Contractors who fill 19 inch racks with fibre keep asking us for a 1U sliding enclosure, so that they can splice and patch from the front aisle with equipment packed above and below. It should take four of our snap-in modules side by side, 24 LC fibres each, 96 in all. Each module needs a 90 x 30 mm window with a latch notch 14 high and 1.5 deep halfway up each side. One 24-fibre cable gets spliced inside, on 60 mm sleeves of 2.4 to 3 mm; the other modules come ready spliced. No fibre may bend tighter than 30 mm radius.

It bolts to IEC 60297 posts with M6 screws: 482.6 over the flanges, 44 high at most, under 450 behind them. The door leaves 80 mm ahead of the posts, and I want 460 overall when shut, cables aside. Opening must bring all the splicing and cable clamping out in front of the posts, with at least 200 mm of travel, a positive stop and under 15 N of hand force. It should be possible to lock it so that it takes a tool to open. The inside must also be reachable from above without unbolting the unit. Keep it to 4.8 kg, as one person holds it up while starting the screws.

Cables are 5 to 10 mm thick, two at first, with room for two thicker trunks later. Their strength members are 1.2 to 4 mm, and a 100 N pull mustn't reach the glass. Some are armoured, so all the large metalwork needs earthing together. Allow 5 kg of contents, a 50 N hand on the front edge when open, and a 250 N sideways bump on the open unit without damage. Indoors, -15 to +60 C, about 4,000 a year.

## Design

**What has to come out of the rack**

With equipment directly above and below, a fixed box can only be worked on through its front, and a splice can't be made there. So the working floor has to slide. The moving part weighs about 2.5 kg and carries 5 kg, so about 75 N rides on the runners. Plain steel runners at a friction of 0.2 would need 0.2 x 75 = 15 N, the whole allowance, before any tilting. I take ball slides.

The sleeve between the posts is 43.6 mm high and 432 mm wide. Its sides leave 40.5 mm of height inside, which takes a 35 mm slide but not the next common size of 45 mm. The slides are 300 mm long, with three members and 260 mm of travel: 185 in the inner member and 75 in the middle one. When open, the back of the splice tray's lid is 13 mm ahead of the rack ears' front face, and the cable anchors, their jacket brackets and the bridges for spare tube are ahead of it too. The bare 200 mm would leave the anchors and nearly half the tray inside.

**Where the cable stops moving**

I could clamp the cable to the housing and let its loose tubes follow the drawer. A loop at 30 mm radius needs at least 60 mm more behind the drawer, and that takes the shut depth from 397 to 457 mm, 3 mm inside the limit. But it flexes the tubes at every pull and leaves the clamping behind the posts, which rules it out. So the cables end on the drawer. They enter through rubber grommets in its rear wall, and a loop of sheathed cable behind the housing takes up the stroke. The housing stays open at the back, with a hem on the floor's edge because the cables slide over it. Two 20.5 mm knockouts are there for later trunks.

An M16 gland would hold the jacket, but its cap nut would stay behind the posts, and it isn't my choice for holding 100 N. Each strength member goes through a steel post, 8 mm across, 93 mm ahead of its grommet, and an M4 screw pinches it. The pull acts 12 mm above the post's foot. Over the tapped section that gives 100 x 12 / 47 mm3 = 25 MPa, and about 300 N in the foot screw. The floor is dimpled up by 2.5 mm under each post, so the screw's head doesn't stand out below. The same screw clamps a 1.2 mm steel bracket under the post, which so needs no screw of its own in the 1.3 mm free under the floor. Its tongue reaches back just under the cable, and a cable tie holds the jacket down on it.

Powder insulates and ball slides are no dependable earth path. A stud in the drawer's rear wall takes the armour, and a 2.5 mm2 lead, 450 mm long, bonds it to a stud in the base.

**Sheet metal around the slides**

The base is 1.0 mm DC01: a floor, two sides and 9 mm top rims. The cover is 0.8 mm aluminium, a soft 5754 that takes the hems, and lies over it with 0.3 mm a side for two coats of powder and the brake's scatter. Full-length skirts would be trapped behind the rack ears, so the skirts begin 1 mm behind the ears' legs, and four M3 screws free the cover in the rack. The front of the cover is cut back 20 mm between the ears, which leaves the plugs open from above.

The rack ears are 2.5 mm steel. With the drawer open, loaded and leaned on, the tilting moment at the posts is about 75 x 0.13 + 50 x 0.33 - 21 x 0.165 = 23 Nm, or 11.4 Nm an ear. Over rows 31.75 mm apart that is 360 N a screw, and about 220 MPa where the ear's bend starts. That is about the yield of DC01. With the hand at one end of the shelf, the ear on that side may take 0.9 of the hand's 16.5 Nm and half of the rest, so 18 Nm and some 345 MPa. The ears are therefore of S355MC, which yields at 355 MPa. The screw's head shortens the real lever, but this needs a test with the hand there. Two millimetres would reach some 360 MPa even with the hand in the middle, so I rule that out. Three M4 screws go through each ear and the base into the slide itself, so the thin base is only clamped between them.

The drawer is one 1.2 mm blank: floor, walls, rear wall, pull ears and a front shelf for the cords. A separate shelf would put a joint where the hand leans. The shelf reaches 66 mm ahead of the rack ears. Patch cords drop through four ovals of 76 x 26 mm with rubber edgings. The pull ears stop 0.4 mm before the rack ears, and a slot in each lies over a tapped M4 hole for a locking screw.

**Four modules and 24 splices**

The drawer is 399 mm wide inside. Four 90 mm windows at 99 mm pitch leave 9 mm posts, 6 mm at the latch notches. The bay frame is a separate 1.2 mm piece, screwed to the drawer's walls and floor at seven places, so it also ties the front of the walls together.

Twenty-four sleeves side by side at 4.8 mm pitch would take about 118 mm from front to back, and the tray has 92 mm inside. I stack them in twos in twelve slots, held by two EPDM combs 60.2 mm long. The ABS tray is 224 x 96 x 13 mm. Its round ends have an inside radius of 36.2 mm, which leaves 6 mm for laps before the fibre gets down to 30. Eight tongues keep the fibre down, and a clear polycarbonate lid snaps over them and carries a record label. Spare tube lies round the tray, tied to bridges lanced from the drawer's floor.

**Processes at 4,000 a year**

Base, cover, drawer and frame are turret-punched, bent and powder coated; that volume doesn't call for dies of their size. It asks for corner reliefs, forms kept clear of bends, and threads in drawn collars, since 1 mm of sheet holds too little thread. The rack ear is the same piece left and right, 8,000 a year, and small, so it gets a progressive die. The jacket brackets are punched from the sheet left round the drawer's blank, then bent and coated like it. The tray is injection moulded, with a window under each tongue so that the tool opens straight. Edgings and combs are pressed in rubber, the posts turned from bar, and the lid and label cut with steel-rule dies. Slides, screws, grommets and earth parts are bought.

**Putting it together**

The studs go in before the powder. The slides are screwed to the base, then the ears. The drawer is filled on the bench with its earth point, grommets, jacket brackets, frame, edgings, anchors and tray, then lowered between the slides and screwed on. Its rearmost screws are reached through 9 mm holes in the housing's sides with the inner members 185 mm out. The cover goes on last.

**Check against the brief**

- Rack fit: met. 482.6 mm over the ears, 43.6 mm high, and 435.7 mm over the ear screws' heads behind them.
- Depth: met. 68.5 mm ahead of the posts, as the ears are 2.5 mm thick, and 397 mm overall with the drawer's earth stud.
- Travel: met. 260 mm to the slides' own stops; the drawer can be locked.
- Access: met for the first two cables. The splices, the cable anchors, the jacket brackets and the bridges that spare tube is tied to all come out in front of the ears' front face, the brackets by 5 mm and the bridges by 3 mm. The grommets in the rear wall stay behind it, but they clamp nothing. Missed for the later trunks: they have knockouts but nothing to hold a pull, and glands there would clamp them behind the posts. Each needs a dimple in the floor ahead of its knockout, for an anchor and a jacket bracket, whose room beside the spare tube has to be worked out. The cover comes off in the rack where there is room above, and beside it for a key to the four screws.
- Modules and splices: met for the four windows, at 24 fibres each. Question to the buyer: how deep are the modules? From the frame's face to the tray's lid there are 123 mm, which must also hold the bends of the fibres behind them. There are 24 splice places, but a comb full of 3 mm sleeves squeezes its walls from 2.6 to about 1.9 mm, so that is to be tested.
- Bend radius: met in the tray's round ends for laps that lie within 6 mm of the wall, though no hub stops a tighter one. Between the middle slots and those ends there is hardly room for two opposite bends of 30 mm, so that run is to be tested. Missed where cords drop through the shelf: the edgings' 2 mm rounding only protects a cord's jacket and doesn't hold it to 30 mm. That drop is also to be tested with real cords. Each oval needs a guide of 30 mm radius, whose room ahead of the plugs has to be worked out. A full quarter turn from the middle of the bays would end 13 mm below the shelf, in the way of a drawer below, so the guide must stop at the shelf's underside and the rest of the turn belongs in that test.
- Hand force: to be tested, with the cable loops attached.
- 5 kg of contents and 50 N on the shelf: missed with the hand at one end, otherwise to be tested. Across the ovals only 66 mm of sheet is left, so the stress is about 105 MPa if the lip spreads the load evenly. With the hand at one end, a straight lip puts about 0.6 of it on the outer strip of 13.5 mm, which gives some 320 MPa, past the yield of DC01. The shelf needs shorter ovals or a flange up each end, whose size has to be worked out. I estimate a sag of 4 mm. The rack ears are the other doubt.
- Cable pull of 100 N: the post is well within its strength; the grip on each kind of member and the dimpled floor are to be tested.
- Sideways bump of 250 N: missed at full stroke. It acts 232 mm ahead of the ears, and I estimate that the slides and the drawer's walls reach yield or pass it. Slides that fit 1U are slim, and I know no cheap cure. Question to the buyer: what smaller force would do at full stroke?
- Earthing: to be tested. The two studs and the lead join base and drawer, but the cover, the ears and the bay frame rely on their screws for contact. So the powder is masked off under their heads and in their threads, and likewise at the slides' screws, which join the ears to the base. A second 2.5 mm2 lead, to be packed in the box with an M4 nut, must go from the base's stud to the rack's earth; neither is in the model yet.
- Temperature: to be tested, mainly the lid's snap and the rubber at -15 C.
- Mass: not shown yet, with little in hand. With a steel cover these gauges would come to 5.27 kg. A 0.8 mm base and a 1.0 mm drawer would save nearly 0.6 kg, but the shelf would keep only 58% of its stiffness and sag about 7 mm. I keep that steel and make the cover of aluminium, still 0.8 mm: 0.35 kg for 1.01, so 5.27 - 0.66 = 4.61 kg, though it dents sooner. Some 1.1 m2 of powder adds about 0.1 kg, which makes 4.7 kg of the 4.8, before the cord guides, the trunk anchors and the second earth lead are added. Steel sheet only 3% over its gauge would use up the rest, so it must be ordered to a closer thickness tolerance, and the first units weighed.

**Still without cord guides and trunk anchors**

The model that follows lacks the guides of 30 mm radius at the shelf's ovals, and the places for the later trunks' anchors. They hold up its release, as do the stronger shelf and the buyer's answers.

design.py (build123d, millimetres) builds the pieces and their assembly, and ends with product, the parts list, where each made piece names the folder of its shop programs. Its other words: bodies: what moves as one, the first standing still; joins: how the copies of a body hold; joints: a tree, each at 0 in the pose drawn; after: joints that move first; flexible: thin and springy; stops: copies that meet at the end of a range; cables: drawn only; order: each copy with the way it comes from, and how far; show: about six seconds of the product at work; stands: false if it is held, hung or bolted down; mounted: what a wall, door or bench holds; carries: the load of its use; yearly: how many are made in a year; spec: the ratings, loads, sizes and flows of such a product; tools: tool points with their payload.

FILE: design.py
"""1U sliding fibre optic enclosure with four bays, a cable shelf and a splice tray."""

from math import radians, tan

from build123d import *


# Sheet metal: steel, but for the aluminium cover
T, COVER_T, DRAWER_T, EAR_T = 1, 0.8, 1.2, 2.5      # base; cover; drawer and bay frame; rack ears
BEND_R, EAR_R = 1, EAR_T / 2                        # inside radii
DRAWER_BEND = BEND_R + DRAWER_T                     # outside radius
RELIEF_W, RELIEF_L, CORNER_R = 2, 1.5, 4
NEST = 0.3                                          # a side, where one bent piece lies in another: two coats of powder, and the brake's scatter
CLEAR = {3: 3.4, 4: 4.5}                            # clearance holes
FLAT_HEAD = {3: (5.5, 0.9, 0), 4: (7.5, 1.75, 0.45)}    # across, cone and rim: the undercut M3 of drive trays, and DIN 965 M4
SINK_HOLE = {3: 4.1, 4: CLEAR[4]}                   # under their 90 degree seats
COLLAR_H = {T: 1.1, DRAWER_T: 1.2}                  # by the sheet's thickness
BRIDGE_L, BRIDGE_W, BRIDGE_H = 20, 4, 3             # cable tie bridges

# Rack face: IEC 60297, 19 inch, 1U
RACK_W, HEIGHT, RACK_COLUMNS, RACK_ROWS = 482.6, 43.6, 465.1, 31.75
RACK_SLOT = (12.5, 6.8)                             # for M6; a web of one thickness round it
MID = HEIGHT / 2

# Housing, a sleeve that is open at the back; y = 0 is the front of the rack ears
WIDTH, DEPTH = 432, 330
COVER_X = WIDTH / 2
BASE_X, BASE_H = COVER_X - COVER_T - NEST, HEIGHT - COVER_T - NEST
BASE_RIM, BASE_HEM_L = 9, 6                         # the rims carry the cover; cables slide over the hem
BASE_END, COVER_END = DEPTH - 1.5 * T, DEPTH - 1.5 * COVER_T    # where the rear hems begin to fold
NOTCH_X, NOTCH_Y, HEM_L = 202, 20, 8
HEM_X, HEM_Y = NOTCH_X - RELIEF_W, NOTCH_Y + 1.5 * COVER_T
EAR_LEG, EAR_CORNER, LOCK_X = 90, 2, 221
WING_X, SKIRT_Y = 214, EAR_LEG + 1                  # the skirts begin behind the ears, so the cover comes off in the rack
EAR_SCREWS = (15, 48, 81)                           # through the base into the slides
COVER_SCREWS = (225, 295)                           # button heads, as the skirt is too thin to countersink

# Ball slides, 35 x 12.7, three members, ordered with this travel and these holes
SLIDE_H, SLIDE_L, SLIDE_Y = 35, 300, 2
SLIDE_W = 12.7 + 0.5                                # they take a side space of 12.7 to 13.5; coated, this one is 13
INNER_TRAVEL, MIDDLE_TRAVEL = 185, 75
OUTER_SCREWS = (160, 275)
INNER_SCREWS = (42, 130, 284)
ACCESS_Y, ACCESS_D = INNER_SCREWS[-1] - INNER_TRAVEL, 9     # reaches the last inner screw
SLIDE_X = BASE_X - T

# Drawer, as it stands when shut
DRAWER_X, DRAWER_Z = SLIDE_X - SLIDE_W, 2.3
DRAWER_TOP, FLOOR = HEIGHT - DRAWER_Z - DRAWER_BEND, DRAWER_Z + DRAWER_T
FLOOR_Y, RIM_Y, RIM_W = 18, 34, 11
DRAWER_REAR, REAR_Y, REAR_HEM_L = 317, 320, 5       # where the side walls end; the rear wall's outside
REAR_X = DRAWER_X - DRAWER_BEND
CORNER_Y, CORNER_Z, CORNER_TAB = REAR_Y + 0.1, 18, (13, 20)     # the side walls' tabs, screwed behind the rear wall
CORNER_SCREW_X = DRAWER_X - 8
DRAWER_TIES = [(x, 255) for x in (-75, -25, 25, 75)]        # for spare tube, which lies in laps round the tray
SPARE_HOLES, SPARE_D = [(140, 191), (106, 150)], 2.5        # for the buyer's fibre clips
PULL_X, PULL_H, LOBE_R = 222, DRAWER_TOP - DRAWER_Z - DRAWER_BEND, 5.5
PULL_Y, PULL_SLOT = -0.4, (8, 6)                    # the slides stop the drawer before its ears strike
SHELF_X, SHELF_Y, LIP_H, ROOT_R = 185, -66, 15, 5
OVALS, OVAL_PITCH, OVAL_Y, OVAL = 4, 89, -34, (76, 26)
STRAP_PITCH, STRAP_Y, STRAP_SLOT = 44, -54, (12, 2)         # two for cord straps before each oval
EDGING_RIM, EDGING_WALL, EDGING_H, EDGING_R = 5, 1, 2.5, 2
EDGING_LIP = 1.5                                    # under the shelf

# Cables end on the drawer and run with it: no bare tube moves, and the sheathed cable's loop hangs behind the housing
ENTRY_X, ENTRY_Z, GROMMET_HOLE = 168, 20, 16
KNOCKOUT_X, KNOCKOUT_D = 130, 20.5                  # spare entries for trunks, slit round but for two tabs
ANCHOR_Y, ANCHOR_D, ANCHOR_H = 227, 8, 20           # a post before each grommet
MEMBER_Z, MEMBER_HOLE, ANCHOR_TAP, ANCHOR_DRILL = 12, 4.2, 6, 7.2
CLAMP_Z = MEMBER_Z + 8.9                            # the head of its M4x10, run down until the tip bears in the empty hole
DIMPLE_D, DIMPLE_H = 14, 2.5                        # under a post, room for its screw's head
ANCHOR_Z = FLOOR + DIMPLE_H
POST_Z = ANCHOR_Z + DRAWER_T                        # a post stands on its jacket bracket
JACKET_W, JACKET_FOOT, JACKET_WEB, JACKET_END = 12, -6, 8, 28       # the bracket's width, and its reach from the post's axis
JACKET_Z, JACKET_TIE = 9.5, (20, 6, 1.5)            # the tongue's top; its notches' place, length and depth
STUD_D, EARTH_X, EARTH_Y = 4, -95, 316              # earth studs in the drawer's rear wall and the base's left side

# Bay frame
FRAME_X, FRAME_Y, FRAME_D = DRAWER_X - DRAWER_T - NEST, 20, 13
FRAME_H = DRAWER_TOP - FLOOR
BAYS, BAY_PITCH, BAY_W, BAY_H, BAY_R = 4, 99, 90, 30, 1
BAY_Z, SILL_Y = DRAWER_T + (BAY_H - FRAME_H) / 2, DRAWER_BEND + BAY_R   # the bays run through the lower bend, down to the sill
LATCH_NOTCH = (1.5, 14)
TAB_H, TAB_SCREWS, FRAME_SCREW_Y = 30, (-10, 10), 8         # end tabs
SILL_SCREWS = (-BAY_PITCH, 0, BAY_PITCH)            # from below, behind the posts and clear of the modules
FRAME_Z = FLOOR + FRAME_H / 2

# Splice tray, about its own middle
TRAY_Y, TRAY_X, TRAY_HALF, TRAY_H = 195, 103, 48, 13
WALL, TRAY_FLOOR, FIN, TRAY_FILLET = 1.8, 1.5, 1.4, 0.4
DRAFT, SHUT_OFF, BITE = 1, 2, 0.3                   # degrees; and how far a tongue reaches into its wall
LOOP_X, LOOP_R = 74, 38
ROOM_X, ROOM_Y, ROOM_R = 70, TRAY_HALF - WALL, LOOP_R - WALL
FINS = ((ROOM_X, 42), (89, 37.3))                   # where each begins, and its line
TIE_X, TIE_SLOT = 77, (3.5, 7, 14)                  # width, depth, reach from the outside
TIE_GROOVE, SADDLE = (2, 16), (7, 5)                # height and reach under the floor; width and height of the hump that tubes are tied on
FLEX_X, FLEX_SLOT = 31, (3, 5, 3)                   # they let the wall with the barbs give
TONGUE_X, TONGUE_W, TONGUE_TIP, TONGUE_Z, TONGUE_T = 52, 12, 14, 9, 1.4
SPOKE_W, SPOKE_TIP, SPOKE_ANGLE, UNDER_NOTCH = 9, 21, 45, (14, 2)
PEG_Y, PEG_D, PEG_HOLE, MOUNT_X = 41, 3, 3.5, 76
BOSS_D, BOSS_H, BOSS_HOLE, COLLAR_SEAT = 8, 3, 3.6, (5, 1.4)
SLOTS, SLOT_PITCH, SLOT_W, SLOT_LIP = 12, 4.8, 2.2, 0.3     # each grips two sleeves of 2.4 to 3 mm, under its lips
HOLDER_X, HOLDER_L, HOLDER_H, HOLDER_BASE, FENCE = 18, 8, 8.5, 1.2, 1
HOLDER_W = (SLOTS + 1) * SLOT_PITCH - SLOT_W
LID_T, LID_PLAY, FINGER_D, LID_Z = 1, 0.3, 14, TONGUE_Z + TONGUE_T
THUMB_W, THUMB_Y, THUMB_NOTCH = 14, 52, 16          # the lid's tabs stand out through the wall
BARB_X, BARB_W, BARB, BARB_Z, BARB_RAMP, BARB_WINDOW = 38, 6, 0.7, 12, 35, (7, 3)
LABEL, LABEL_T, LABEL_R = (82, 84), 0.2, 1

SIDES = (-1, 1)
ON_FLOOR = (Align.CENTER, Align.CENTER, Align.MIN)


def section(*path, t=T, r=BEND_R):
    """The section of a bent sheet, along the middle of its thickness."""
    with BuildSketch() as sketch:
        with BuildLine():
            FilletPolyline(*path, radius=r + t / 2)
        trace(line_width=t)
    return sketch.sketch


def rounded(corners):
    """A face from corners (x, y) or (x, y, radius)."""
    with BuildSketch() as sketch:
        Polygon(*[c[:2] for c in corners], align=None)
        for x, y, radius in [c for c in corners if len(c) == 3]:
            fillet(sketch.vertices().sort_by_distance((x, y, 0))[0], radius)
    return sketch.sketch


def symmetric(half):
    """An outline's right half, and its mirror image."""
    return half + [(-x, *rest) for x, *rest in reversed(half)]


def across(y):
    """A plane across the housing at depth y, drawn in x and z; its normal points forward."""
    return Plane.XZ.offset(-y)


def at_side(side, x, y, z=MID):
    """A place on a side wall, with z pointing outward."""
    return Location((side * x, y, z), (0, 90 * side, 0))


def at_rear(x, y, z):
    """A place on the drawer's rear wall, with z pointing back."""
    return Location((x, y, z), (-90, 0, 0))


def hem(t, leg, side):
    """An open hem's section: the fold round the origin, and the leg along +x, on that side of it."""
    with BuildSketch() as sketch:
        Circle(1.5 * t)
        Circle(0.5 * t, mode=Mode.SUBTRACT)
        Rectangle(leg, leg, align=(Align.MIN, Align.CENTER), mode=Mode.SUBTRACT)
        with Locations((leg / 2, side * t)):
            Rectangle(leg, t)
    return sketch.sketch


def countersinks(places, d, t):
    with Locations(*places):
        CounterSinkHole(SINK_HOLE[d] / 2, FLAT_HEAD[d][0] / 2, t, 90)


def collars(places, d, t):
    """Tapped collars; each place is on the sheet's far face, and the collar stands behind it."""
    with Locations(*places):
        Cylinder((d + t) / 2, t + COLLAR_H[t], align=(Align.CENTER, Align.CENTER, Align.MAX))
        Hole(d / 2, t + COLLAR_H[t])


def tie_bridges(places, z, t):
    """Bridges lanced up from a floor whose underside is at z."""
    foot, crown, lean = BRIDGE_L / 2, BRIDGE_L / 2 - BRIDGE_H, t * 0.41
    with BuildPart() as bridge:
        with BuildSketch(Plane.XZ):
            Polygon(*symmetric([(crown - lean, BRIDGE_H), (foot - lean, 0), (foot, 0), (foot, t), (crown, BRIDGE_H + t)]), align=None)
        extrude(amount=BRIDGE_W / 2, both=True)
    with Locations(*[(x, y, z) for x, y in places]):
        Box(BRIDGE_L, BRIDGE_W, t, align=ON_FLOOR, mode=Mode.SUBTRACT)
        add(bridge.part)


OVAL_XS = [(k - (OVALS - 1) / 2) * OVAL_PITCH for k in range(OVALS)]
STRAP_XS = [x + s * STRAP_PITCH / 2 for x in OVAL_XS for s in SIDES]
BAY_XS = [(k - (BAYS - 1) / 2) * BAY_PITCH for k in range(BAYS)]
WALL_SCREWS = [at_side(s, DRAWER_X, FRAME_Y + FRAME_SCREW_Y, FRAME_Z + z) for s in SIDES for z in TAB_SCREWS]
FLOOR_SCREWS = [Location((x, FRAME_Y + FRAME_SCREW_Y, DRAWER_Z), (180, 0, 0)) for x in SILL_SCREWS]
EARTH_STUDS = [at_side(1, -BASE_X + T, EARTH_Y), at_rear(EARTH_X, REAR_Y, ENTRY_Z)]     # on the faces that they stand out of


def make_base():
    x, top, rim = BASE_X - T / 2, BASE_H - T / 2, BASE_X - BASE_RIM
    with BuildPart() as base:
        with BuildSketch(across(0)):
            add(section((-rim, top), (-x, top), (-x, T / 2), (x, T / 2), (x, top), (rim, top)))
        extrude(amount=-BASE_END)
        with BuildSketch(Plane.YZ):
            with Locations((BASE_END, 1.5 * T)):
                add(hem(T, BASE_HEM_L, -1), rotation=180)
        extrude(amount=HEM_X, both=True)
        with Locations(EARTH_STUDS[0]):
            Hole(STUD_D / 2, T)
        for ys, d in ((EAR_SCREWS, CLEAR[4]), ([ACCESS_Y], ACCESS_D)):
            with Locations(*[at_side(s, BASE_X, y) for s in SIDES for y in ys]):
                Hole(d / 2, T)
        countersinks([at_side(s, BASE_X, y) for s in SIDES for y in OUTER_SCREWS], 3, T)
        collars([at_side(s, BASE_X, y) for s in SIDES for y in COVER_SCREWS], 3, T)
    return base.part


def make_cover():
    t = COVER_T
    x, z = COVER_X - t / 2, HEIGHT - t / 2
    with BuildPart() as cover:
        with BuildSketch(across(SKIRT_Y)):
            add(section((-x, 0), (-x, z), (x, z), (x, 0), t=t))
        extrude(amount=SKIRT_Y - COVER_END)
        with BuildSketch(Plane.XY.offset(HEIGHT)):      # flat between the ears, with a notch over the bay frame
            add(rounded(symmetric([(NOTCH_X, HEM_Y), (NOTCH_X, 0, CORNER_R), (WING_X, 0), (WING_X, SKIRT_Y)])))
            with Locations(*[(s * (NOTCH_X - RELIEF_W / 2), HEM_Y) for s in SIDES]):
                SlotOverall(2 * RELIEF_L, RELIEF_W, rotation=90, mode=Mode.SUBTRACT)
        extrude(amount=-t)
        with BuildSketch(Plane.YZ):                     # hems stiffen both edges and spare the cables
            with Locations((HEM_Y, z - t)):
                add(hem(t, HEM_L, -1))
            with Locations((COVER_END, z - t)):
                add(hem(t, HEM_L, 1), rotation=180)
        extrude(amount=HEM_X, both=True)
        with Locations(*[at_side(s, COVER_X, y) for s in SIDES for y in COVER_SCREWS]):
            Hole(CLEAR[3] / 2, t)
    return cover.part


def make_rack_ear():
    """The same piece serves both sides. Its leg lies on x = 0."""
    tip = RACK_W / 2 - BASE_X
    with BuildPart() as ear:
        with BuildSketch():
            add(section((tip, EAR_T / 2), (EAR_T / 2, EAR_T / 2), (EAR_T / 2, EAR_LEG), t=EAR_T, r=EAR_R))
        extrude(amount=MID, both=True)
        fillet(ear.edges().filter_by(Axis.Y).group_by(Axis.X)[-1] + ear.edges().filter_by(Axis.X).group_by(Axis.Y)[-1], EAR_CORNER)
        with BuildSketch(across(0)):
            with Locations(*[(RACK_COLUMNS / 2 - BASE_X, s * RACK_ROWS / 2) for s in SIDES]):
                SlotOverall(*RACK_SLOT)
            with Locations((LOCK_X - BASE_X, 0)):       # tapped M4, for the installer's screw that locks the drawer
                Circle(2)
        extrude(amount=-EAR_T, mode=Mode.SUBTRACT)
        countersinks([at_side(1, EAR_T, y, 0) for y in EAR_SCREWS], 4, EAR_T)
    return ear.part


def make_drawer():
    """Floor, shelf, ears, and side and rear walls are one blank."""
    t = DRAWER_T
    x, z, top = DRAWER_X - t / 2, DRAWER_Z + t / 2, DRAWER_TOP - t / 2
    with BuildPart() as drawer:
        with BuildSketch(across(RIM_Y)):                # right half: floor, wall and rim
            add(section((0, z), (x, z), (x, top), (DRAWER_X - RIM_W, top), t=t))
        extrude(amount=RIM_Y - DRAWER_REAR)
        with BuildSketch(across(RIM_Y)):
            add(section((0, z), (x, z), (x, DRAWER_TOP), t=t))
        extrude(amount=RIM_Y - FLOOR_Y)
        with BuildSketch(Plane.YZ.offset(DRAWER_X)):    # relief where the rim begins
            with Locations((RIM_Y - RELIEF_W / 2, DRAWER_TOP)):
                SlotOverall(2 * (DRAWER_BEND + RELIEF_L), RELIEF_W, rotation=90)
        extrude(amount=-t, mode=Mode.SUBTRACT)
        with BuildSketch(Plane.XY.offset(MID)):         # ear
            add(section((x, FLOOR_Y), (x, PULL_Y - t / 2), (PULL_X, PULL_Y - t / 2), t=t))
        extrude(amount=PULL_H / 2, both=True)
        fillet(drawer.edges().filter_by(Axis.Y).group_by(Axis.X)[-1], CORNER_R)
        with BuildSketch(across(PULL_Y)):
            with Locations((LOCK_X, MID)):
                Circle(LOBE_R)
        extrude(amount=t)
        with BuildSketch(across(PULL_Y)):
            with Locations((LOCK_X, MID)):              # lies over the rack ear's lock hole
                SlotOverall(*PULL_SLOT)
        extrude(amount=t, mode=Mode.SUBTRACT)
        with BuildSketch(Plane.XY.offset(CORNER_Z)):    # corner tab
            add(section((x, DRAWER_REAR), (x, CORNER_Y + t / 2), (DRAWER_X - CORNER_TAB[0], CORNER_Y + t / 2), t=t))
        extrude(amount=CORNER_TAB[1] / 2, both=True)
        with Locations(at_rear(CORNER_SCREW_X, CORNER_Y + t, CORNER_Z)):
            Hole(CLEAR[3] / 2, t)
        for face, mode in ((FLOOR, Mode.ADD), (DRAWER_Z, Mode.SUBTRACT)):   # dimple
            with Locations((ENTRY_X, ANCHOR_Y, face)):
                Cone(DIMPLE_D / 2 + DIMPLE_H, DIMPLE_D / 2, DIMPLE_H, align=ON_FLOOR, mode=mode)
        with Locations((ENTRY_X, ANCHOR_Y, ANCHOR_Z)):
            Hole(CLEAR[4] / 2, t)
        with Locations(*[(*place, FLOOR) for place in SPARE_HOLES]):
            Hole(SPARE_D / 2, t)
        mirror(about=Plane.YZ)
        with BuildSketch(Plane.YZ):                     # shelf and its lip
            add(section((FLOOR_Y, z), (SHELF_Y + t / 2, z), (SHELF_Y + t / 2, DRAWER_Z + LIP_H), t=t))
        extrude(amount=SHELF_X, both=True)
        fillet(drawer.edges().filter_by(Axis.Y).filter_by_position(Axis.Y, SHELF_Y, SHELF_Y + t).group_by(Axis.Z)[-1], CORNER_R)
        fillet([drawer.edges().filter_by(Axis.Z).sort_by_distance((s * SHELF_X, FLOOR_Y, z))[0] for s in SIDES], ROOT_R)
        with BuildSketch(Plane.YZ):                     # rear wall, hemmed
            wall, fold = REAR_Y - t / 2, DRAWER_TOP - 1.5 * t
            add(section((DRAWER_REAR - t, z), (wall, z), (wall, fold), t=t))
            with Locations((wall + t, fold)):
                add(hem(t, REAR_HEM_L, 1), rotation=-90)
        extrude(amount=REAR_X, both=True)
        with BuildSketch(across(REAR_Y)):               # cable entries and earth stud
            with Locations((-KNOCKOUT_X, ENTRY_Z), (KNOCKOUT_X, ENTRY_Z)):
                Circle(KNOCKOUT_D / 2)
                Circle(KNOCKOUT_D / 2 - t, mode=Mode.SUBTRACT)
                Rectangle(KNOCKOUT_D, t, mode=Mode.SUBTRACT)
            with Locations((-ENTRY_X, ENTRY_Z), (ENTRY_X, ENTRY_Z)):
                Circle(GROMMET_HOLE / 2)
            with Locations((EARTH_X, ENTRY_Z)):
                Circle(STUD_D / 2)
        extrude(amount=t, mode=Mode.SUBTRACT)
        with BuildSketch(Plane.XY.offset(DRAWER_Z)):
            with Locations(*[(x, OVAL_Y) for x in OVAL_XS]):
                SlotOverall(*OVAL)
            with Locations(*[(x, STRAP_Y) for x in STRAP_XS]):
                SlotOverall(*STRAP_SLOT)
        extrude(amount=t, mode=Mode.SUBTRACT)
        countersinks(WALL_SCREWS + FLOOR_SCREWS, 3, t)
        collars([at_side(s, DRAWER_X, y) for s in SIDES for y in INNER_SCREWS], 4, t)
        collars([Location((s * MOUNT_X, TRAY_Y, DRAWER_Z), (180, 0, 0)) for s in SIDES], 3, t)
        collars([at_rear(s * CORNER_SCREW_X, REAR_Y, CORNER_Z) for s in SIDES], 3, t)
        tie_bridges(DRAWER_TIES, DRAWER_Z, t)
    return drawer.part


def make_bay_frame():
    """Four open bays for snap-in modules of 24 LC fibres. The origin is the middle of its face."""
    t = DRAWER_T
    x, z = FRAME_X - t / 2, FRAME_H / 2 - t / 2
    with BuildPart() as frame:
        with BuildSketch(Plane.YZ):
            add(section((FRAME_D, -z), (t / 2, -z), (t / 2, z), (FRAME_D, z), t=t))
        extrude(amount=FRAME_X - DRAWER_BEND, both=True)
        with BuildSketch():
            add(section((-x, FRAME_D), (-x, t / 2), (x, t / 2), (x, FRAME_D), t=t))
        extrude(amount=TAB_H / 2, both=True)
        with BuildSketch(across(0)):
            with Locations(*[(x, BAY_Z + BAY_H / 2) for x in BAY_XS]):
                RectangleRounded(BAY_W, FRAME_H, BAY_R, align=(Align.CENTER, Align.MAX))
            with Locations(*[(x, BAY_Z) for x in BAY_XS]):
                Rectangle(BAY_W + 2 * LATCH_NOTCH[0], LATCH_NOTCH[1])
        extrude(amount=-DRAWER_BEND, mode=Mode.SUBTRACT)
        with BuildSketch(Plane.XY.offset(-FRAME_H / 2)):
            with Locations(*[(x, 0) for x in BAY_XS]):
                RectangleRounded(BAY_W, 2 * SILL_Y, BAY_R)
        extrude(amount=t, mode=Mode.SUBTRACT)
        collars([at_side(s, FRAME_X, FRAME_SCREW_Y, z) for s in SIDES for z in TAB_SCREWS], 3, t)
        collars([Location((x, FRAME_SCREW_Y, -FRAME_H / 2), (180, 0, 0)) for x in SILL_SCREWS], 3, t)
    return frame.part

def make_edging():
    """Lip, neck and rim: the neck fills the shelf's oval from z = 0 up."""
    with BuildPart() as edging:
        for grow, z, height in ((EDGING_LIP, -EDGING_LIP, EDGING_LIP), (0, 0, DRAWER_T), (EDGING_RIM, DRAWER_T, EDGING_H)):
            with BuildSketch(Plane.XY.offset(z)):
                SlotOverall(*[size + 2 * grow for size in OVAL])
                SlotOverall(*[size - 2 * EDGING_WALL for size in OVAL], mode=Mode.SUBTRACT)
            extrude(amount=height)
        fillet(edging.edges().group_by(Axis.Z)[-1], EDGING_R)
        fillet(edging.edges().group_by(Axis.Z)[0], EDGING_LIP / 2)
    return edging.part


def four_corners(x, y):
    return GridLocations(2 * x, 2 * y, 2, 2)


def tongues():
    """The plan of the eight tongues that keep the fibres down."""
    with BuildSketch() as plan:
        with four_corners(TONGUE_X, TONGUE_TIP + TRAY_HALF / 2):
            SlotOverall(TRAY_HALF, TONGUE_W, rotation=90)
        Rectangle(2 * TRAY_X, 2 * (ROOM_Y + BITE), mode=Mode.INTERSECT)
        with BuildSketch():
            for x, angle in ((LOOP_X, 0), (-LOOP_X, 180)):
                with Locations((x, 0)), PolarLocations(SPOKE_TIP + ROOM_R / 2, 2, angle - SPOKE_ANGLE, 4 * SPOKE_ANGLE):
                    SlotOverall(ROOM_R, SPOKE_W)
            SlotCenterToCenter(2 * LOOP_X, 2 * (ROOM_R + BITE), mode=Mode.INTERSECT)
    return plan.sketch


def barbs():
    """They hold the lid by 0.4, and are ramped both ways, so that a thumb lifts it off."""
    root, point = ROOM_Y + 2 * BITE, ROOM_Y - BARB
    with BuildPart() as four:
        with BuildSketch(Plane.YZ.offset(-BARB_X), Plane.YZ.offset(BARB_X)):
            Polygon((root, BARB_Z - (root - point) / tan(radians(BARB_RAMP))), (root, TRAY_H), (ROOM_Y, TRAY_H), (point, BARB_Z), align=None)
            mirror(about=Plane.YZ)
        extrude(amount=BARB_W / 2, both=True)
    return four.part

def tray_windows():
    """The room that the mould's steel takes under tongues, barbs and saddles, and the screw holes."""
    with BuildPart() as steel:
        with BuildSketch(Plane.XY.offset(TONGUE_Z)):
            add(tongues())
        extrude(amount=-TONGUE_Z, taper=-SHUT_OFF)
        with BuildSketch(Plane.XY.offset(BARB_Z)):
            with four_corners(BARB_X, ROOM_Y + BITE - BARB_WINDOW[1] / 2):
                Rectangle(*BARB_WINDOW)
        extrude(amount=-BARB_Z, taper=-DRAFT)
        add(barbs(), mode=Mode.SUBTRACT)
        with BuildSketch():                             # a tie goes in under the outer wall, up through the floor, and back over the tubes
            with four_corners(TIE_X, TRAY_HALF):
                Rectangle(TIE_SLOT[0], 2 * TIE_GROOVE[1])
        extrude(amount=TIE_GROOVE[0], taper=SHUT_OFF)
        with BuildSketch():
            with four_corners(TIE_X, (LOOP_R + ROOM_Y) / 2):
                Rectangle(TIE_SLOT[0], ROOM_Y - LOOP_R)
        extrude(amount=SADDLE[1] - TRAY_FLOOR, taper=SHUT_OFF)
        with BuildSketch():
            with four_corners(TONGUE_X, ROOM_Y):
                Rectangle(UNDER_NOTCH[0], 4 * WALL)
        extrude(amount=UNDER_NOTCH[1], taper=SHUT_OFF)
        with Locations((-MOUNT_X, 0), (MOUNT_X, 0)):
            Cylinder(COLLAR_SEAT[0] / 2, COLLAR_SEAT[1], align=ON_FLOOR)
            Cylinder(BOSS_HOLE / 2, BOSS_H, align=ON_FLOOR)
    return steel.part


def make_splice_tray():
    with BuildPart() as tray:
        with BuildSketch():                             # round ends, in which the fibres wind
            SlotCenterToCenter(2 * LOOP_X, 2 * LOOP_R)
            SlotCenterToCenter(2 * LOOP_X, 2 * ROOM_R, mode=Mode.SUBTRACT)
            Rectangle(2 * ROOM_X, 2 * TRAY_HALF, mode=Mode.SUBTRACT)
            with GridLocations(0, 2 * TRAY_HALF - WALL, 1, 2):
                Rectangle(2 * TRAY_X, WALL)
            for start, y in FINS:                       # entry channels
                with four_corners((start + TRAY_X) / 2, y):
                    Rectangle(TRAY_X - start, FIN)
        extrude(amount=TRAY_H, taper=DRAFT)
        Box(3 * TRAY_X, 3 * TRAY_HALF, TRAY_FLOOR, align=ON_FLOOR)      # floor, trimmed once the roots are round
        with BuildSketch(Plane.XY.offset(TRAY_FLOOR)):  # a fence round each splice holder
            with GridLocations(2 * HOLDER_X, 0, 2, 1):
                RectangleRounded(HOLDER_L + 2 * FENCE, HOLDER_W + 2 * FENCE, FENCE)
                Rectangle(HOLDER_L, HOLDER_W, mode=Mode.SUBTRACT)
        extrude(amount=FENCE, taper=DRAFT)
        with Locations((-MOUNT_X, 0), (MOUNT_X, 0)):
            Cylinder(BOSS_D / 2, BOSS_H, align=ON_FLOOR)
        floor = tray.faces().filter_by(Plane.XY).group_by(Axis.Z)[1].sort_by(SortBy.AREA)[-1]
        fillet([edge for wire in floor.inner_wires() for edge in wire.edges()], TRAY_FILLET)
        with BuildSketch():
            Rectangle(2 * TRAY_X, 2 * TRAY_HALF)
            SlotCenterToCenter(2 * LOOP_X, 2 * LOOP_R)
        extrude(amount=TRAY_H, taper=DRAFT, mode=Mode.INTERSECT)
        with BuildSketch(Plane.XY.offset(TONGUE_Z)):
            add(tongues())
        extrude(amount=TONGUE_T)
        with BuildSketch(Plane.XY.offset(LID_Z)):       # pegs locate the lid
            with four_corners(TONGUE_X, PEG_Y):
                Circle(PEG_D / 2)
        extrude(amount=TRAY_H - LID_Z, taper=DRAFT)
        add(barbs())
        with BuildSketch(*[across(s * (TRAY_HALF + ROOM_R) / 2) for s in SIDES]):       # saddles across the entry channels
            with GridLocations(2 * TIE_X, 0, 2, 1):
                add(rounded(symmetric([(SADDLE[0] / 2, 0), (SADDLE[0] / 2 - BITE, SADDLE[1], FIN)])))
        extrude(amount=(ROOM_Y - ROOM_R) / 2, both=True)
        for x, (width, depth, reach) in ((TIE_X, TIE_SLOT), (FLEX_X, FLEX_SLOT), (TONGUE_X, (THUMB_NOTCH, TRAY_H - LID_Z, 2 * WALL))):
            with BuildSketch(Plane.XY.offset(TRAY_H - depth)):
                with four_corners(x, TRAY_HALF):
                    Rectangle(width, 2 * reach)
            extrude(amount=depth, taper=-DRAFT, mode=Mode.SUBTRACT)
        add(tray_windows(), mode=Mode.SUBTRACT)
    return tray.part


LID_X, LID_Y, LID_R = ROOM_X - LID_PLAY, ROOM_Y - LID_PLAY, ROOM_R - LID_PLAY
THUMB = [(TONGUE_X + THUMB_W / 2, LID_Y), (TONGUE_X + THUMB_W / 2, THUMB_Y, 2), (TONGUE_X - THUMB_W / 2, THUMB_Y, 2), (TONGUE_X - THUMB_W / 2, LID_Y)]
LID_QUARTER = [(LOOP_X + LID_R, LID_R, LID_R - 0.1), (LID_X, LID_R), (LID_X, LID_Y, 2), *THUMB]
LID_OUTLINE = symmetric([(x, -y, *r) for x, y, *r in reversed(LID_QUARTER)] + LID_QUARTER)
LID_HOLES = [(s * MOUNT_X, 0, FINGER_D) for s in SIDES] + [(s * TONGUE_X, k * PEG_Y, PEG_HOLE) for s in SIDES for k in SIDES]


def make_tray_lid():
    with BuildPart() as lid:
        with BuildSketch():
            add(rounded(LID_OUTLINE))
            for x, y, d in LID_HOLES:
                with Locations((x, y)):
                    Circle(d / 2, mode=Mode.SUBTRACT)
        extrude(amount=LID_T)
    return lid.part


def make_label():
    with BuildPart() as label:
        with BuildSketch():
            RectangleRounded(*LABEL, LABEL_R)
        extrude(amount=LABEL_T)
    return label.part


def make_splice_holder():
    """A soft comb; a pair of them holds 24 splice sleeves"""
    half, lip = SLOT_W / 2, HOLDER_H - 1
    with BuildPart() as holder:
        with BuildSketch(Plane.YZ):
            Rectangle(HOLDER_W, HOLDER_H, align=(Align.CENTER, Align.MIN))
            with GridLocations(SLOT_PITCH, 0, SLOTS, 1):
                Polygon(*symmetric([(half, HOLDER_BASE), (half, lip - SLOT_LIP), (half - SLOT_LIP, lip), (half + SLOT_LIP, HOLDER_H)]),
                        align=None, mode=Mode.SUBTRACT)
        extrude(amount=HOLDER_L / 2, both=True)
    return holder.part


def make_cable_anchor():
    """A slim post that the tubes pass: a strength member of 1.2 to 4 mm goes through it, and a screw from above pinches it."""
    with BuildPart() as anchor:
        Cylinder(ANCHOR_D / 2, ANCHOR_H, align=ON_FLOOR)
        with Locations(across(0) * Pos(0, MEMBER_Z)):
            Hole(MEMBER_HOLE / 2, ANCHOR_D)
        with Locations((0, 0, ANCHOR_H)):               # tapped M4 from both ends
            Hole(2, ANCHOR_H - MEMBER_Z)
        Hole(2, ANCHOR_TAP)
        Hole(3.3 / 2, ANCHOR_DRILL)
    return anchor.part


def make_jacket_bracket():
    """It is clamped under an anchor, on whose axis the origin lies; a cable tie holds the jacket down on its tongue."""
    t = DRAWER_T
    top, middle = JACKET_Z - t / 2, JACKET_Z / 2
    tie_y, tie_l, tie_d = JACKET_TIE
    with BuildPart() as bracket:
        with BuildSketch(Plane.YZ):
            add(section((JACKET_FOOT, t / 2), (JACKET_WEB, t / 2), (JACKET_WEB, middle), t=t))
            add(section((JACKET_WEB, middle), (JACKET_WEB, top), (JACKET_END, top), t=t))
        extrude(amount=JACKET_W / 2, both=True)
        fillet(bracket.edges().filter_by(Axis.Z).group_by(Axis.Y)[-1], 2)
        with Locations((0, 0, t)):
            Hole(CLEAR[4] / 2, t)
        with Locations(*[(s * JACKET_W / 2, tie_y, top) for s in SIDES]):
            Box(2 * tie_d, tie_l, 2 * t, mode=Mode.SUBTRACT)
    return bracket.part


# Bought parts. The slide's members have x = 0 on the housing's wall, and z = 0 on their axis.
SLIDE_END, LUG = SLIDE_Y + SLIDE_L, 4


def outer_section():
    h = SLIDE_H / 2 - T / 2
    return section((10, h - 3), (10, h), (T / 2, h), (T / 2, -h), (10, -h), (10, 3 - h), r=2)


def inner_section():
    x = SLIDE_W - T / 2
    return section((7, 11.5), (7, 9), (x, 9), (x, -9), (7, -9), (7, -11.5), r=0.8)


def lugs(x0, x1, y, *zs):
    with Locations(*[(x0, y, z) for z in zs]):
        Box(x1 - x0, LUG, 3, align=(Align.MIN, Align.MIN, Align.CENTER))


def make_slide_outer():
    with BuildPart() as outer:
        with BuildSketch(across(SLIDE_Y)):
            add(outer_section())
        extrude(amount=-SLIDE_L)
        lugs(T, 3.8, SLIDE_Y, -6, 6)
        lugs(T, 9, SLIDE_END - LUG, -6, 6)
        for ys, d in ((COVER_SCREWS, 6), ([ACCESS_Y], ACCESS_D)):
            with Locations(*[at_side(-1, 0, y, 0) for y in ys]):
                Hole(d / 2, T)
        for ys, d in ((EAR_SCREWS, 4), (OUTER_SCREWS, 3)):
            collars([at_side(-1, 0, y, 0) for y in ys], d, T)
    return outer.part


def make_slide_middle():
    with BuildPart() as middle:
        with BuildSketch(across(SLIDE_Y)):
            with Locations((5.25, -13), (5.25, 13)):
                RectangleRounded(8.3, 6.8, 2)
                Circle(1.5, mode=Mode.SUBTRACT)
            with Locations((4.5, 0)):
                Rectangle(T, 20)
            add(offset(inner_section(), 0.1, mode=Mode.PRIVATE), mode=Mode.SUBTRACT)
        extrude(amount=LUG - SLIDE_L)
        lugs(1.3, 4, SLIDE_Y + LUG + MIDDLE_TRAVEL, -6, 6)
        for y in (SLIDE_Y, SLIDE_END - 2 * LUG):        # the inner member's stop, and its buffer
            lugs(5, 8.8, y, 0)
        with Locations(at_side(1, 5, ACCESS_Y, 0)):
            Hole(ACCESS_D / 2, T)
    return middle.part


def make_slide_inner():
    with BuildPart() as inner:
        with BuildSketch(across(SLIDE_Y)):
            add(inner_section())
        extrude(amount=2 * LUG - SLIDE_L)
        for y in (SLIDE_Y + LUG + INNER_TRAVEL, SLIDE_END - 3 * LUG):
            lugs(6, SLIDE_W - T, y, 0)
        with Locations(*[at_side(1, SLIDE_W, y, 0) for y in INNER_SCREWS]):
            Hole(CLEAR[4] / 2, T)
    return inner.part


def cross_recess(d, top, depth):
    with Locations((0, 0, top - depth)), PolarLocations(0, 2, angular_range=180):
        Box(d, d / 5, depth, align=ON_FLOOR, mode=Mode.SUBTRACT)


def make_flat_screw(d, length):
    """The origin is the top of its cone."""
    across_head, cone, rim = FLAT_HEAD[d]
    with BuildPart() as screw:
        with Locations((0, 0, -cone)):
            Cone(across_head / 2 - cone, across_head / 2, cone, align=ON_FLOOR)
        if rim:
            Cylinder(across_head / 2, rim, align=ON_FLOOR)
        with Locations((0, 0, rim - length)):
            Cylinder(d / 2, length, align=ON_FLOOR)
        cross_recess(0.8 * d, rim, d / 2)
    return screw.part


def make_pan_screw(d, length):
    """ISO 7045"""
    rim, top = {3: (2.8, 2.4), 4: (4, 3.1)}[d]
    with BuildPart() as screw:
        Cylinder(rim, top, align=ON_FLOOR)
        fillet(screw.edges().sort_by(Axis.Z)[-1], 0.55 * top)
        with Locations((0, 0, -length)):
            Cylinder(d / 2, length, align=ON_FLOOR)
        chamfer(screw.edges().sort_by(Axis.Z)[0], 0.12 * d)
        cross_recess(rim, top, 0.6 * top)
    return screw.part


def make_button_screw(d, length):
    """ISO 7380"""
    rim, top, crown = 0.95 * d, 0.55 * d, 0.39 * d
    with BuildPart() as screw:
        with BuildSketch(Plane.XZ):
            with BuildLine():
                Polyline((crown, top), (0, top), (0, -length), (d / 2, -length), (d / 2, 0), (rim, 0), (rim, 0.3))
                RadiusArc((rim, 0.3), (crown, top), -d)
            make_face()
        revolve(axis=Axis.Z)
        with BuildSketch(Plane.XY.offset(top)):
            RegularPolygon({3: 2, 4: 2.5}[d] / 2, 6, major_radius=False)
        extrude(amount=-d / 3, mode=Mode.SUBTRACT)
    return screw.part


def make_ring(outside, bore, height, sides=0):
    """A washer or stud; with six sides, a nut."""
    with BuildPart() as ring:
        with BuildSketch():
            if sides:
                RegularPolygon(outside / 2, sides, major_radius=False)
            else:
                Circle(outside / 2)
            if bore:
                Circle(bore / 2, mode=Mode.SUBTRACT)
        extrude(amount=height)
    return ring.part


TOOTHED_T, TERMINAL_T, WASHER_T, BARREL_D, BARREL_END = 0.5, 0.8, 0.8, 4, 14


def make_ring_terminal():
    """DIN 46234 4-2.5; its barrel points along +y."""
    with BuildPart() as terminal:
        with BuildSketch():
            Circle(4)
            Rectangle(3, BARREL_END - 4, align=(Align.CENTER, Align.MIN))
            Circle(4.3 / 2, mode=Mode.SUBTRACT)
        extrude(amount=TERMINAL_T)
        with BuildSketch(across(BARREL_END)):
            with Locations((0, BARREL_D / 2)):
                Circle(BARREL_D / 2)
        extrude(amount=6)
    return terminal.part


def make_grommet():
    """For cables of 5 to 10. Its neck fills the rear wall's hole from z = 0 down, and a tapered lip holds it from inside."""
    with BuildPart() as grommet:
        for d, z, height in ((22, 0, 2), (GROMMET_HOLE, -DRAWER_T, DRAWER_T)):
            with Locations((0, 0, z)):
                Cylinder(d / 2, height, align=ON_FLOOR)
        with Locations((0, 0, -DRAWER_T - 1.5)):
            Cone(GROMMET_HOLE / 2 - 0.25, GROMMET_HOLE / 2 + 0.75, 1.5, align=ON_FLOOR)
        Hole(5.5)
    return grommet.part


out = Pos(0, -INNER_TRAVEL, 0)
studs = [EARTH_STUDS[0], out * EARTH_STUDS[1] * Rot(0, 0, 90)]

if __name__ == "__main__":
    ear, edging, anchor, holder = make_rack_ear(), make_edging(), make_cable_anchor(), make_splice_holder()
    outer, middle, inner = make_slide_outer(), make_slide_middle(), make_slide_inner()
    ear_screw, thin_screw = make_flat_screw(4, 6), make_flat_screw(3, 4)
    drawer_screw, anchor_screw, cover_screw = make_button_screw(4, 4), make_button_screw(4, 6), make_button_screw(3, 4)
    tray_screw, clamp_screw = make_pan_screw(3, 4), make_pan_screw(4, 10)
    grommet, bracket, stud, terminal = make_grommet(), make_jacket_bracket(), make_ring(STUD_D, 0, 12), make_ring_terminal()
    toothed, washer, nut = make_ring(8, 4.3, TOOTHED_T), make_ring(9, 4.3, WASHER_T), make_ring(7, 4, 3.2, 6)
    posts = [out * Pos(s * ENTRY_X, ANCHOR_Y, POST_Z) for s in SIDES]
    on_tray = out * Pos(0, TRAY_Y, FLOOR)
    rails = [Location((s * SLIDE_X, 0, MID), (0, 90 + 90 * s, 0)) for s in SIDES]
    assembly = Compound(children=[
        Pos(0, 0, 0) * make_base(),  # Base-1
        Pos(0, 0, 0) * make_cover(),  # Cover-1
        *[Location((s * BASE_X, 0, MID), (0, 90 - 90 * s, 0)) * ear for s in SIDES],  # Rack ear
        *[rail * outer for rail in rails],  # Slide outer rail
        *[rail * middle for rail in rails],  # Slide middle rail
        *[out * rail * inner for rail in rails],  # Slide inner rail
        out * make_drawer(),  # Drawer-1
        out * Pos(0, FRAME_Y, FRAME_Z) * make_bay_frame(),  # Bay frame-1
        *[out * Pos(x, OVAL_Y, DRAWER_Z) * edging for x in OVAL_XS],  # Edging
        on_tray * make_splice_tray(),  # Splice tray-1
        *[on_tray * Pos(s * HOLDER_X, 0, TRAY_FLOOR) * holder for s in SIDES],  # Splice holder
        on_tray * Pos(0, 0, LID_Z) * make_tray_lid(),  # Tray lid-1
        on_tray * Pos(0, 0, LID_Z + LID_T) * make_label(),  # Label-1
        *[on_tray * Pos(s * MOUNT_X, 0, BOSS_H) * tray_screw for s in SIDES],  # Tray screw
        *[out * place * thin_screw for place in WALL_SCREWS + FLOOR_SCREWS],  # Frame screw
        *[out * at_side(s, DRAWER_X + T, y) * drawer_screw for s in SIDES for y in INNER_SCREWS],  # Drawer screw
        *[at_side(s, BASE_X, y) * thin_screw for s in SIDES for y in OUTER_SCREWS],  # Slide screw
        *[at_side(s, COVER_X, y) * cover_screw for s in SIDES for y in COVER_SCREWS],  # Cover screw
        *[at_side(s, BASE_X + EAR_T, y) * ear_screw for s in SIDES for y in EAR_SCREWS],  # Ear screw
        *[out * at_rear(s * CORNER_SCREW_X, CORNER_Y + DRAWER_T, CORNER_Z) * cover_screw for s in SIDES],  # Corner screw
        *[out * at_rear(s * ENTRY_X, REAR_Y, ENTRY_Z) * grommet for s in SIDES],  # Cable grommet
        *[post * Pos(0, 0, -DRAWER_T) * bracket for post in posts],  # Jacket bracket
        *[post * anchor for post in posts],  # Cable anchor
        *[post * Location((0, 0, -2 * DRAWER_T), (180, 0, 0)) * anchor_screw for post in posts],  # Anchor screw
        *[post * Pos(0, 0, CLAMP_Z) * clamp_screw for post in posts],  # Clamp screw
        *[place * Pos(0, 0, -t) * stud for place, t in zip(studs, (T, DRAWER_T))],  # Earth stud
        *[place * toothed for place in studs],  # Toothed washer
        *[place * Pos(0, 0, TOOTHED_T) * terminal for place in studs],  # Ring terminal
        *[place * Pos(0, 0, TOOTHED_T + TERMINAL_T) * washer for place in studs],  # Earth washer
        *[place * Pos(0, 0, TOOTHED_T + TERMINAL_T + WASHER_T) * nut for place in studs],  # Earth nut
    ])


def copies(name, last, first=1):
    return [f"{name}-{k}" for k in range(first, last + 1)]


def sheet(folder, material="steel DC01"):
    return {"folder": folder, "material": material, "finish": "#303033 paint"}


def flat_screw(kind, d, pitch, length):
    _, cone, rim = FLAT_HEAD[d]
    return {"bought": f"{kind} countersunk screw M{d}x{length}, cross recess", "material": "steel", "finish": "blackened steel",
            "threads": [{"male": True, "d": d, "pitch": pitch, "from": [0, 0, -cone], "to": [0, 0, rim - length]}]}


def slide(grams, **more):
    return {"bought": "ball slide 35 x 12.7 x 300, three members, with hold-in detent", "material": "steel", "finish": "blackened steel", "grams": grams, **more}


def slide_of(k):
    return [f"Slide {member} rail-{k}" for member in ("outer", "middle", "inner")]


def from_sides(name, each, travel=20):
    return [{"put": copies(name, each * k, each * (k - 1) + 1), "from": [s, 0, 0], "travel": travel} for k, s in enumerate(SIDES, 1)]


def earth_point(k, way):
    return [{"put": [f"Earth stud-{k}"], "from": [-v for v in way], "travel": 15},
            *[{"put": [f"{name}-{k}"], "from": way, "travel": 15} for name in ("Toothed washer", "Ring terminal", "Earth washer", "Earth nut")]]


UP, DOWN, FRONT, BACK, RIGHT = [0, 0, 1], [0, 0, -1], [0, -1, 0], [0, 1, 0], [1, 0, 0]
LEAD_ENDS = [list((place * Pos(0, BARREL_END, TOOTHED_T + BARREL_D / 2)).position) for place in studs]

product = {
    "name": "1U sliding fibre optic enclosure",
    "yearly": 4000,

    "pieces": {
        "Base": sheet("base"),
        "Cover": sheet("cover", "aluminium 5754"),
        "Rack ear": sheet("rack_ear", "steel S355MC"),
        "Drawer": sheet("drawer"),
        "Bay frame": sheet("bay_frame"),
        "Jacket bracket": sheet("jacket_bracket"),
        "Edging": {"folder": "edging", "material": "rubber EPDM", "finish": "black rubber"},
        "Splice tray": {"folder": "splice_tray", "material": "ABS V0", "finish": "#e8d8b8 plastic"},
        "Tray lid": {"folder": "tray_lid", "material": "PC", "finish": "clear", "flexible": True},
        "Label": {"folder": "label", "material": "PET", "finish": "white plastic"},
        "Splice holder": {"folder": "splice_holder", "material": "rubber EPDM", "finish": "black rubber"},
        "Cable anchor": {"folder": "cable_anchor", "material": "free-cutting steel 11SMnPb30", "finish": "blackened steel"},     # zinc, passivated black
        "Slide outer rail": slide(130, threads=[{"male": False, "d": d, "pitch": pitch, "from": [0, y, 0], "to": [T + COLLAR_H[T], y, 0]}
                                                for ys, d, pitch in ((EAR_SCREWS, 4, 0.7), (OUTER_SCREWS, 3, 0.5)) for y in ys]),
        "Slide middle rail": slide(100),
        "Slide inner rail": slide(70),
        # The screws come with a locking patch, which their names leave out
        "Ear screw": flat_screw("DIN 965", 4, 0.7, 6),
        "Cover screw": {"bought": "ISO7380 M3x4", "finish": "blackened steel"},
        "Slide screw": flat_screw("undercut", 3, 0.5, 4),
        "Frame screw": flat_screw("undercut", 3, 0.5, 4),
        "Drawer screw": {"bought": "ISO7380 M4x4", "finish": "blackened steel"},
        "Tray screw": {"bought": "ISO7045 M3x4", "finish": "blackened steel"},
        "Corner screw": {"bought": "ISO7380 M3x4", "finish": "blackened steel"},
        "Anchor screw": {"bought": "ISO7380 M4x6", "finish": "blackened steel"},
        "Clamp screw": {"bought": "ISO7045 M4x10", "finish": "blackened steel"},
        "Cable grommet": {"bought": "push-in rubber grommet for a 16 mm hole, bore 11", "material": "rubber EPDM", "finish": "black rubber", "grams": 1},
        "Earth stud": {"bought": "STUD M4x12"},
        "Toothed washer": {"bought": "DIN 6798 A serrated lock washer M4", "material": "spring steel", "finish": "zinc steel", "grams": 0.2},
        "Ring terminal": {"bought": "DIN 46234 crimp ring terminal 4-2.5", "material": "copper", "finish": "tin", "grams": 0.8},
        "Earth washer": {"bought": "ISO7089 M4", "finish": "brass"},
        "Earth nut": {"bought": "ISO4032 M4", "finish": "brass"},
    },
    "bodies": {
        "housing": ["Base-1"],
        "left middle rail": ["Slide middle rail-1"],
        "right middle rail": ["Slide middle rail-2"],
        "drawer": ["Drawer-1", "Bay frame-1", "Splice tray-1", "Tray lid-1", "Label-1", *copies("Slide inner rail", 2), *copies("Edging", OVALS),
                   *copies("Tray screw", 2), *copies("Frame screw", 7), *copies("Drawer screw", 6),
                   *[copy for name in ("Splice holder", "Corner screw", "Cable grommet", "Jacket bracket", "Cable anchor", "Anchor screw", "Clamp screw")
                     for copy in copies(name, 2)],
                   "Earth stud-2", "Toothed washer-2", "Ring terminal-2", "Earth washer-2", "Earth nut-2"],
    },
    "joins": [
        # The studs are self-clinching, and go in before the powder: the sheet flows into a groove under a ribbed head
        ["Earth stud-1", "Base-1", "press"],
        ["Earth stud-2", "Drawer-1", "press"],
        # The soft lip of an edging or a grommet is pushed through its hole and spreads behind the sheet
        *[[copy, "Drawer-1", "snap"] for copy in copies("Edging", OVALS) + copies("Cable grommet", 2)],
        ["Tray lid-1", "Splice tray-1", "snap"],
        ["Label-1", "Tray lid-1", "glue"],
        *[[copy, "Splice tray-1", "glue"] for copy in copies("Splice holder", 2)],      # self-adhesive, inside its fence
    ],
    "joints": [
        {"name": "extend", "type": "slide", "on": "housing", "moves": "right middle rail", "at": [SLIDE_X, 0, MID], "axis": FRONT, "range": [0, MIDDLE_TRAVEL],
         "after": {"extend left": MIDDLE_TRAVEL}},
        {"name": "extend left", "type": "slide", "on": "housing", "moves": "left middle rail", "at": [-SLIDE_X, 0, MID], "axis": FRONT, "range": [0, MIDDLE_TRAVEL]},
        {"name": "drawer", "type": "slide", "on": "right middle rail", "moves": "drawer", "at": [0, 0, MID], "axis": FRONT, "range": [-INNER_TRAVEL, 0]},
    ],

    # Shut, both inner members lie on their buffers, and the slides' own detents hold the drawer in; one side is named
    "stops": [
        *[{"joint": "drawer", "at": end, "between": ["Slide inner rail-2", "Slide middle rail-2"]} for end in (-INNER_TRAVEL, 0)],
        *[{"joint": joint, "at": end, "between": slide_of(k)[:2]} for k, joint in ((1, "extend left"), (2, "extend")) for end in (0, MIDDLE_TRAVEL)],
    ],
    # A 2.5 mm2 lead, 450 long, bonds the drawer to the housing; its loop hangs behind, with the cables'
    "cables": [{"d": 3.5, "finish": "green plastic", "through": [
        ["housing", LEAD_ENDS[0], BACK], ["housing", [-ENTRY_X, DEPTH + 45, 8], RIGHT], ["housing", [-KNOCKOUT_X, DEPTH + 20, 10], FRONT],
        ["drawer", LEAD_ENDS[1], RIGHT]]}],
    "order": [
        {"put": ["Base-1"]},
        *earth_point(1, RIGHT),
        *[{"put": slide_of(k), "path": [[-12 * s, 0, 0], [0, 0, 50]]} for k, s in enumerate(SIDES, 1)],
        *from_sides("Slide screw", 2),
        *from_sides("Rack ear", 1),
        *from_sides("Ear screw", 3, 35),
        {"group": "drawer", "steps": [
            {"put": ["Drawer-1"]},
            *earth_point(2, BACK),
            {"put": copies("Corner screw", 2) + copies("Cable grommet", 2), "from": BACK, "travel": 20},
            {"put": copies("Jacket bracket", 2), "from": UP, "travel": 50},
            {"put": ["Bay frame-1", "Splice tray-1", *copies("Edging", OVALS), *copies("Cable anchor", 2)], "from": UP, "travel": 50},
            *from_sides("Frame screw", 2),
            {"put": copies("Frame screw", 7, 5) + copies("Anchor screw", 2), "from": DOWN, "travel": 20},
            {"put": copies("Tray screw", 2) + copies("Clamp screw", 2) + copies("Splice holder", 2), "from": UP, "travel": 50},
            {"put": ["Tray lid-1"], "from": UP, "travel": 40},
            {"put": ["Label-1"], "from": UP, "travel": 40},
        ]},
        {"put": ["@drawer"], "from": UP, "travel": 60},
        *from_sides("Drawer screw", 3, 30),
        {"put": ["Cover-1"], "from": UP, "travel": 60},
        *from_sides("Cover screw", 2),
    ],
    "show": [
        {"move": {"drawer": -INNER_TRAVEL}, "seconds": 1.8},
        {"move": {"drawer": 0}, "seconds": 1.8},
        {"move": {"extend": MIDDLE_TRAVEL, "extend left": MIDDLE_TRAVEL}, "seconds": 1.2},
        {"move": {"extend": 0, "extend left": 0}, "seconds": 1.2},
    ],
    "stands": False,
    "mounted": copies("Rack ear", 2),
    "carries": [{"on": ["Drawer-1"], "newtons": 50}],
    "spec": {
        "size": [RACK_W, None, HEIGHT], "grams": 4700,
        "loads": [{"on": "Drawer-1", "newtons": 50, "way": DOWN, "at": [0, SHELF_Y - INNER_TRAVEL, DRAWER_Z + LIP_H]},     # a hand on the shelf
                  {"on": "Drawer-1", "newtons": 250, "way": RIGHT, "at": [-DRAWER_X, FRAME_Y + FRAME_SCREW_Y - INNER_TRAVEL, MID]},     # a shove on the open drawer
                  {"on": "Cable anchor-2", "newtons": 100, "way": BACK, "at": [ENTRY_X, ANCHOR_Y - INNER_TRAVEL, POST_Z + MEMBER_Z]}],    # a pull on the cable
        "mates": [["Rack ear-1", "rack 19 1U"]],
        "swap": {"pull": FRONT, "grip": "Drawer-1", "tools": False},        # by its ears or its shelf, out of the slides' detents
    },
}
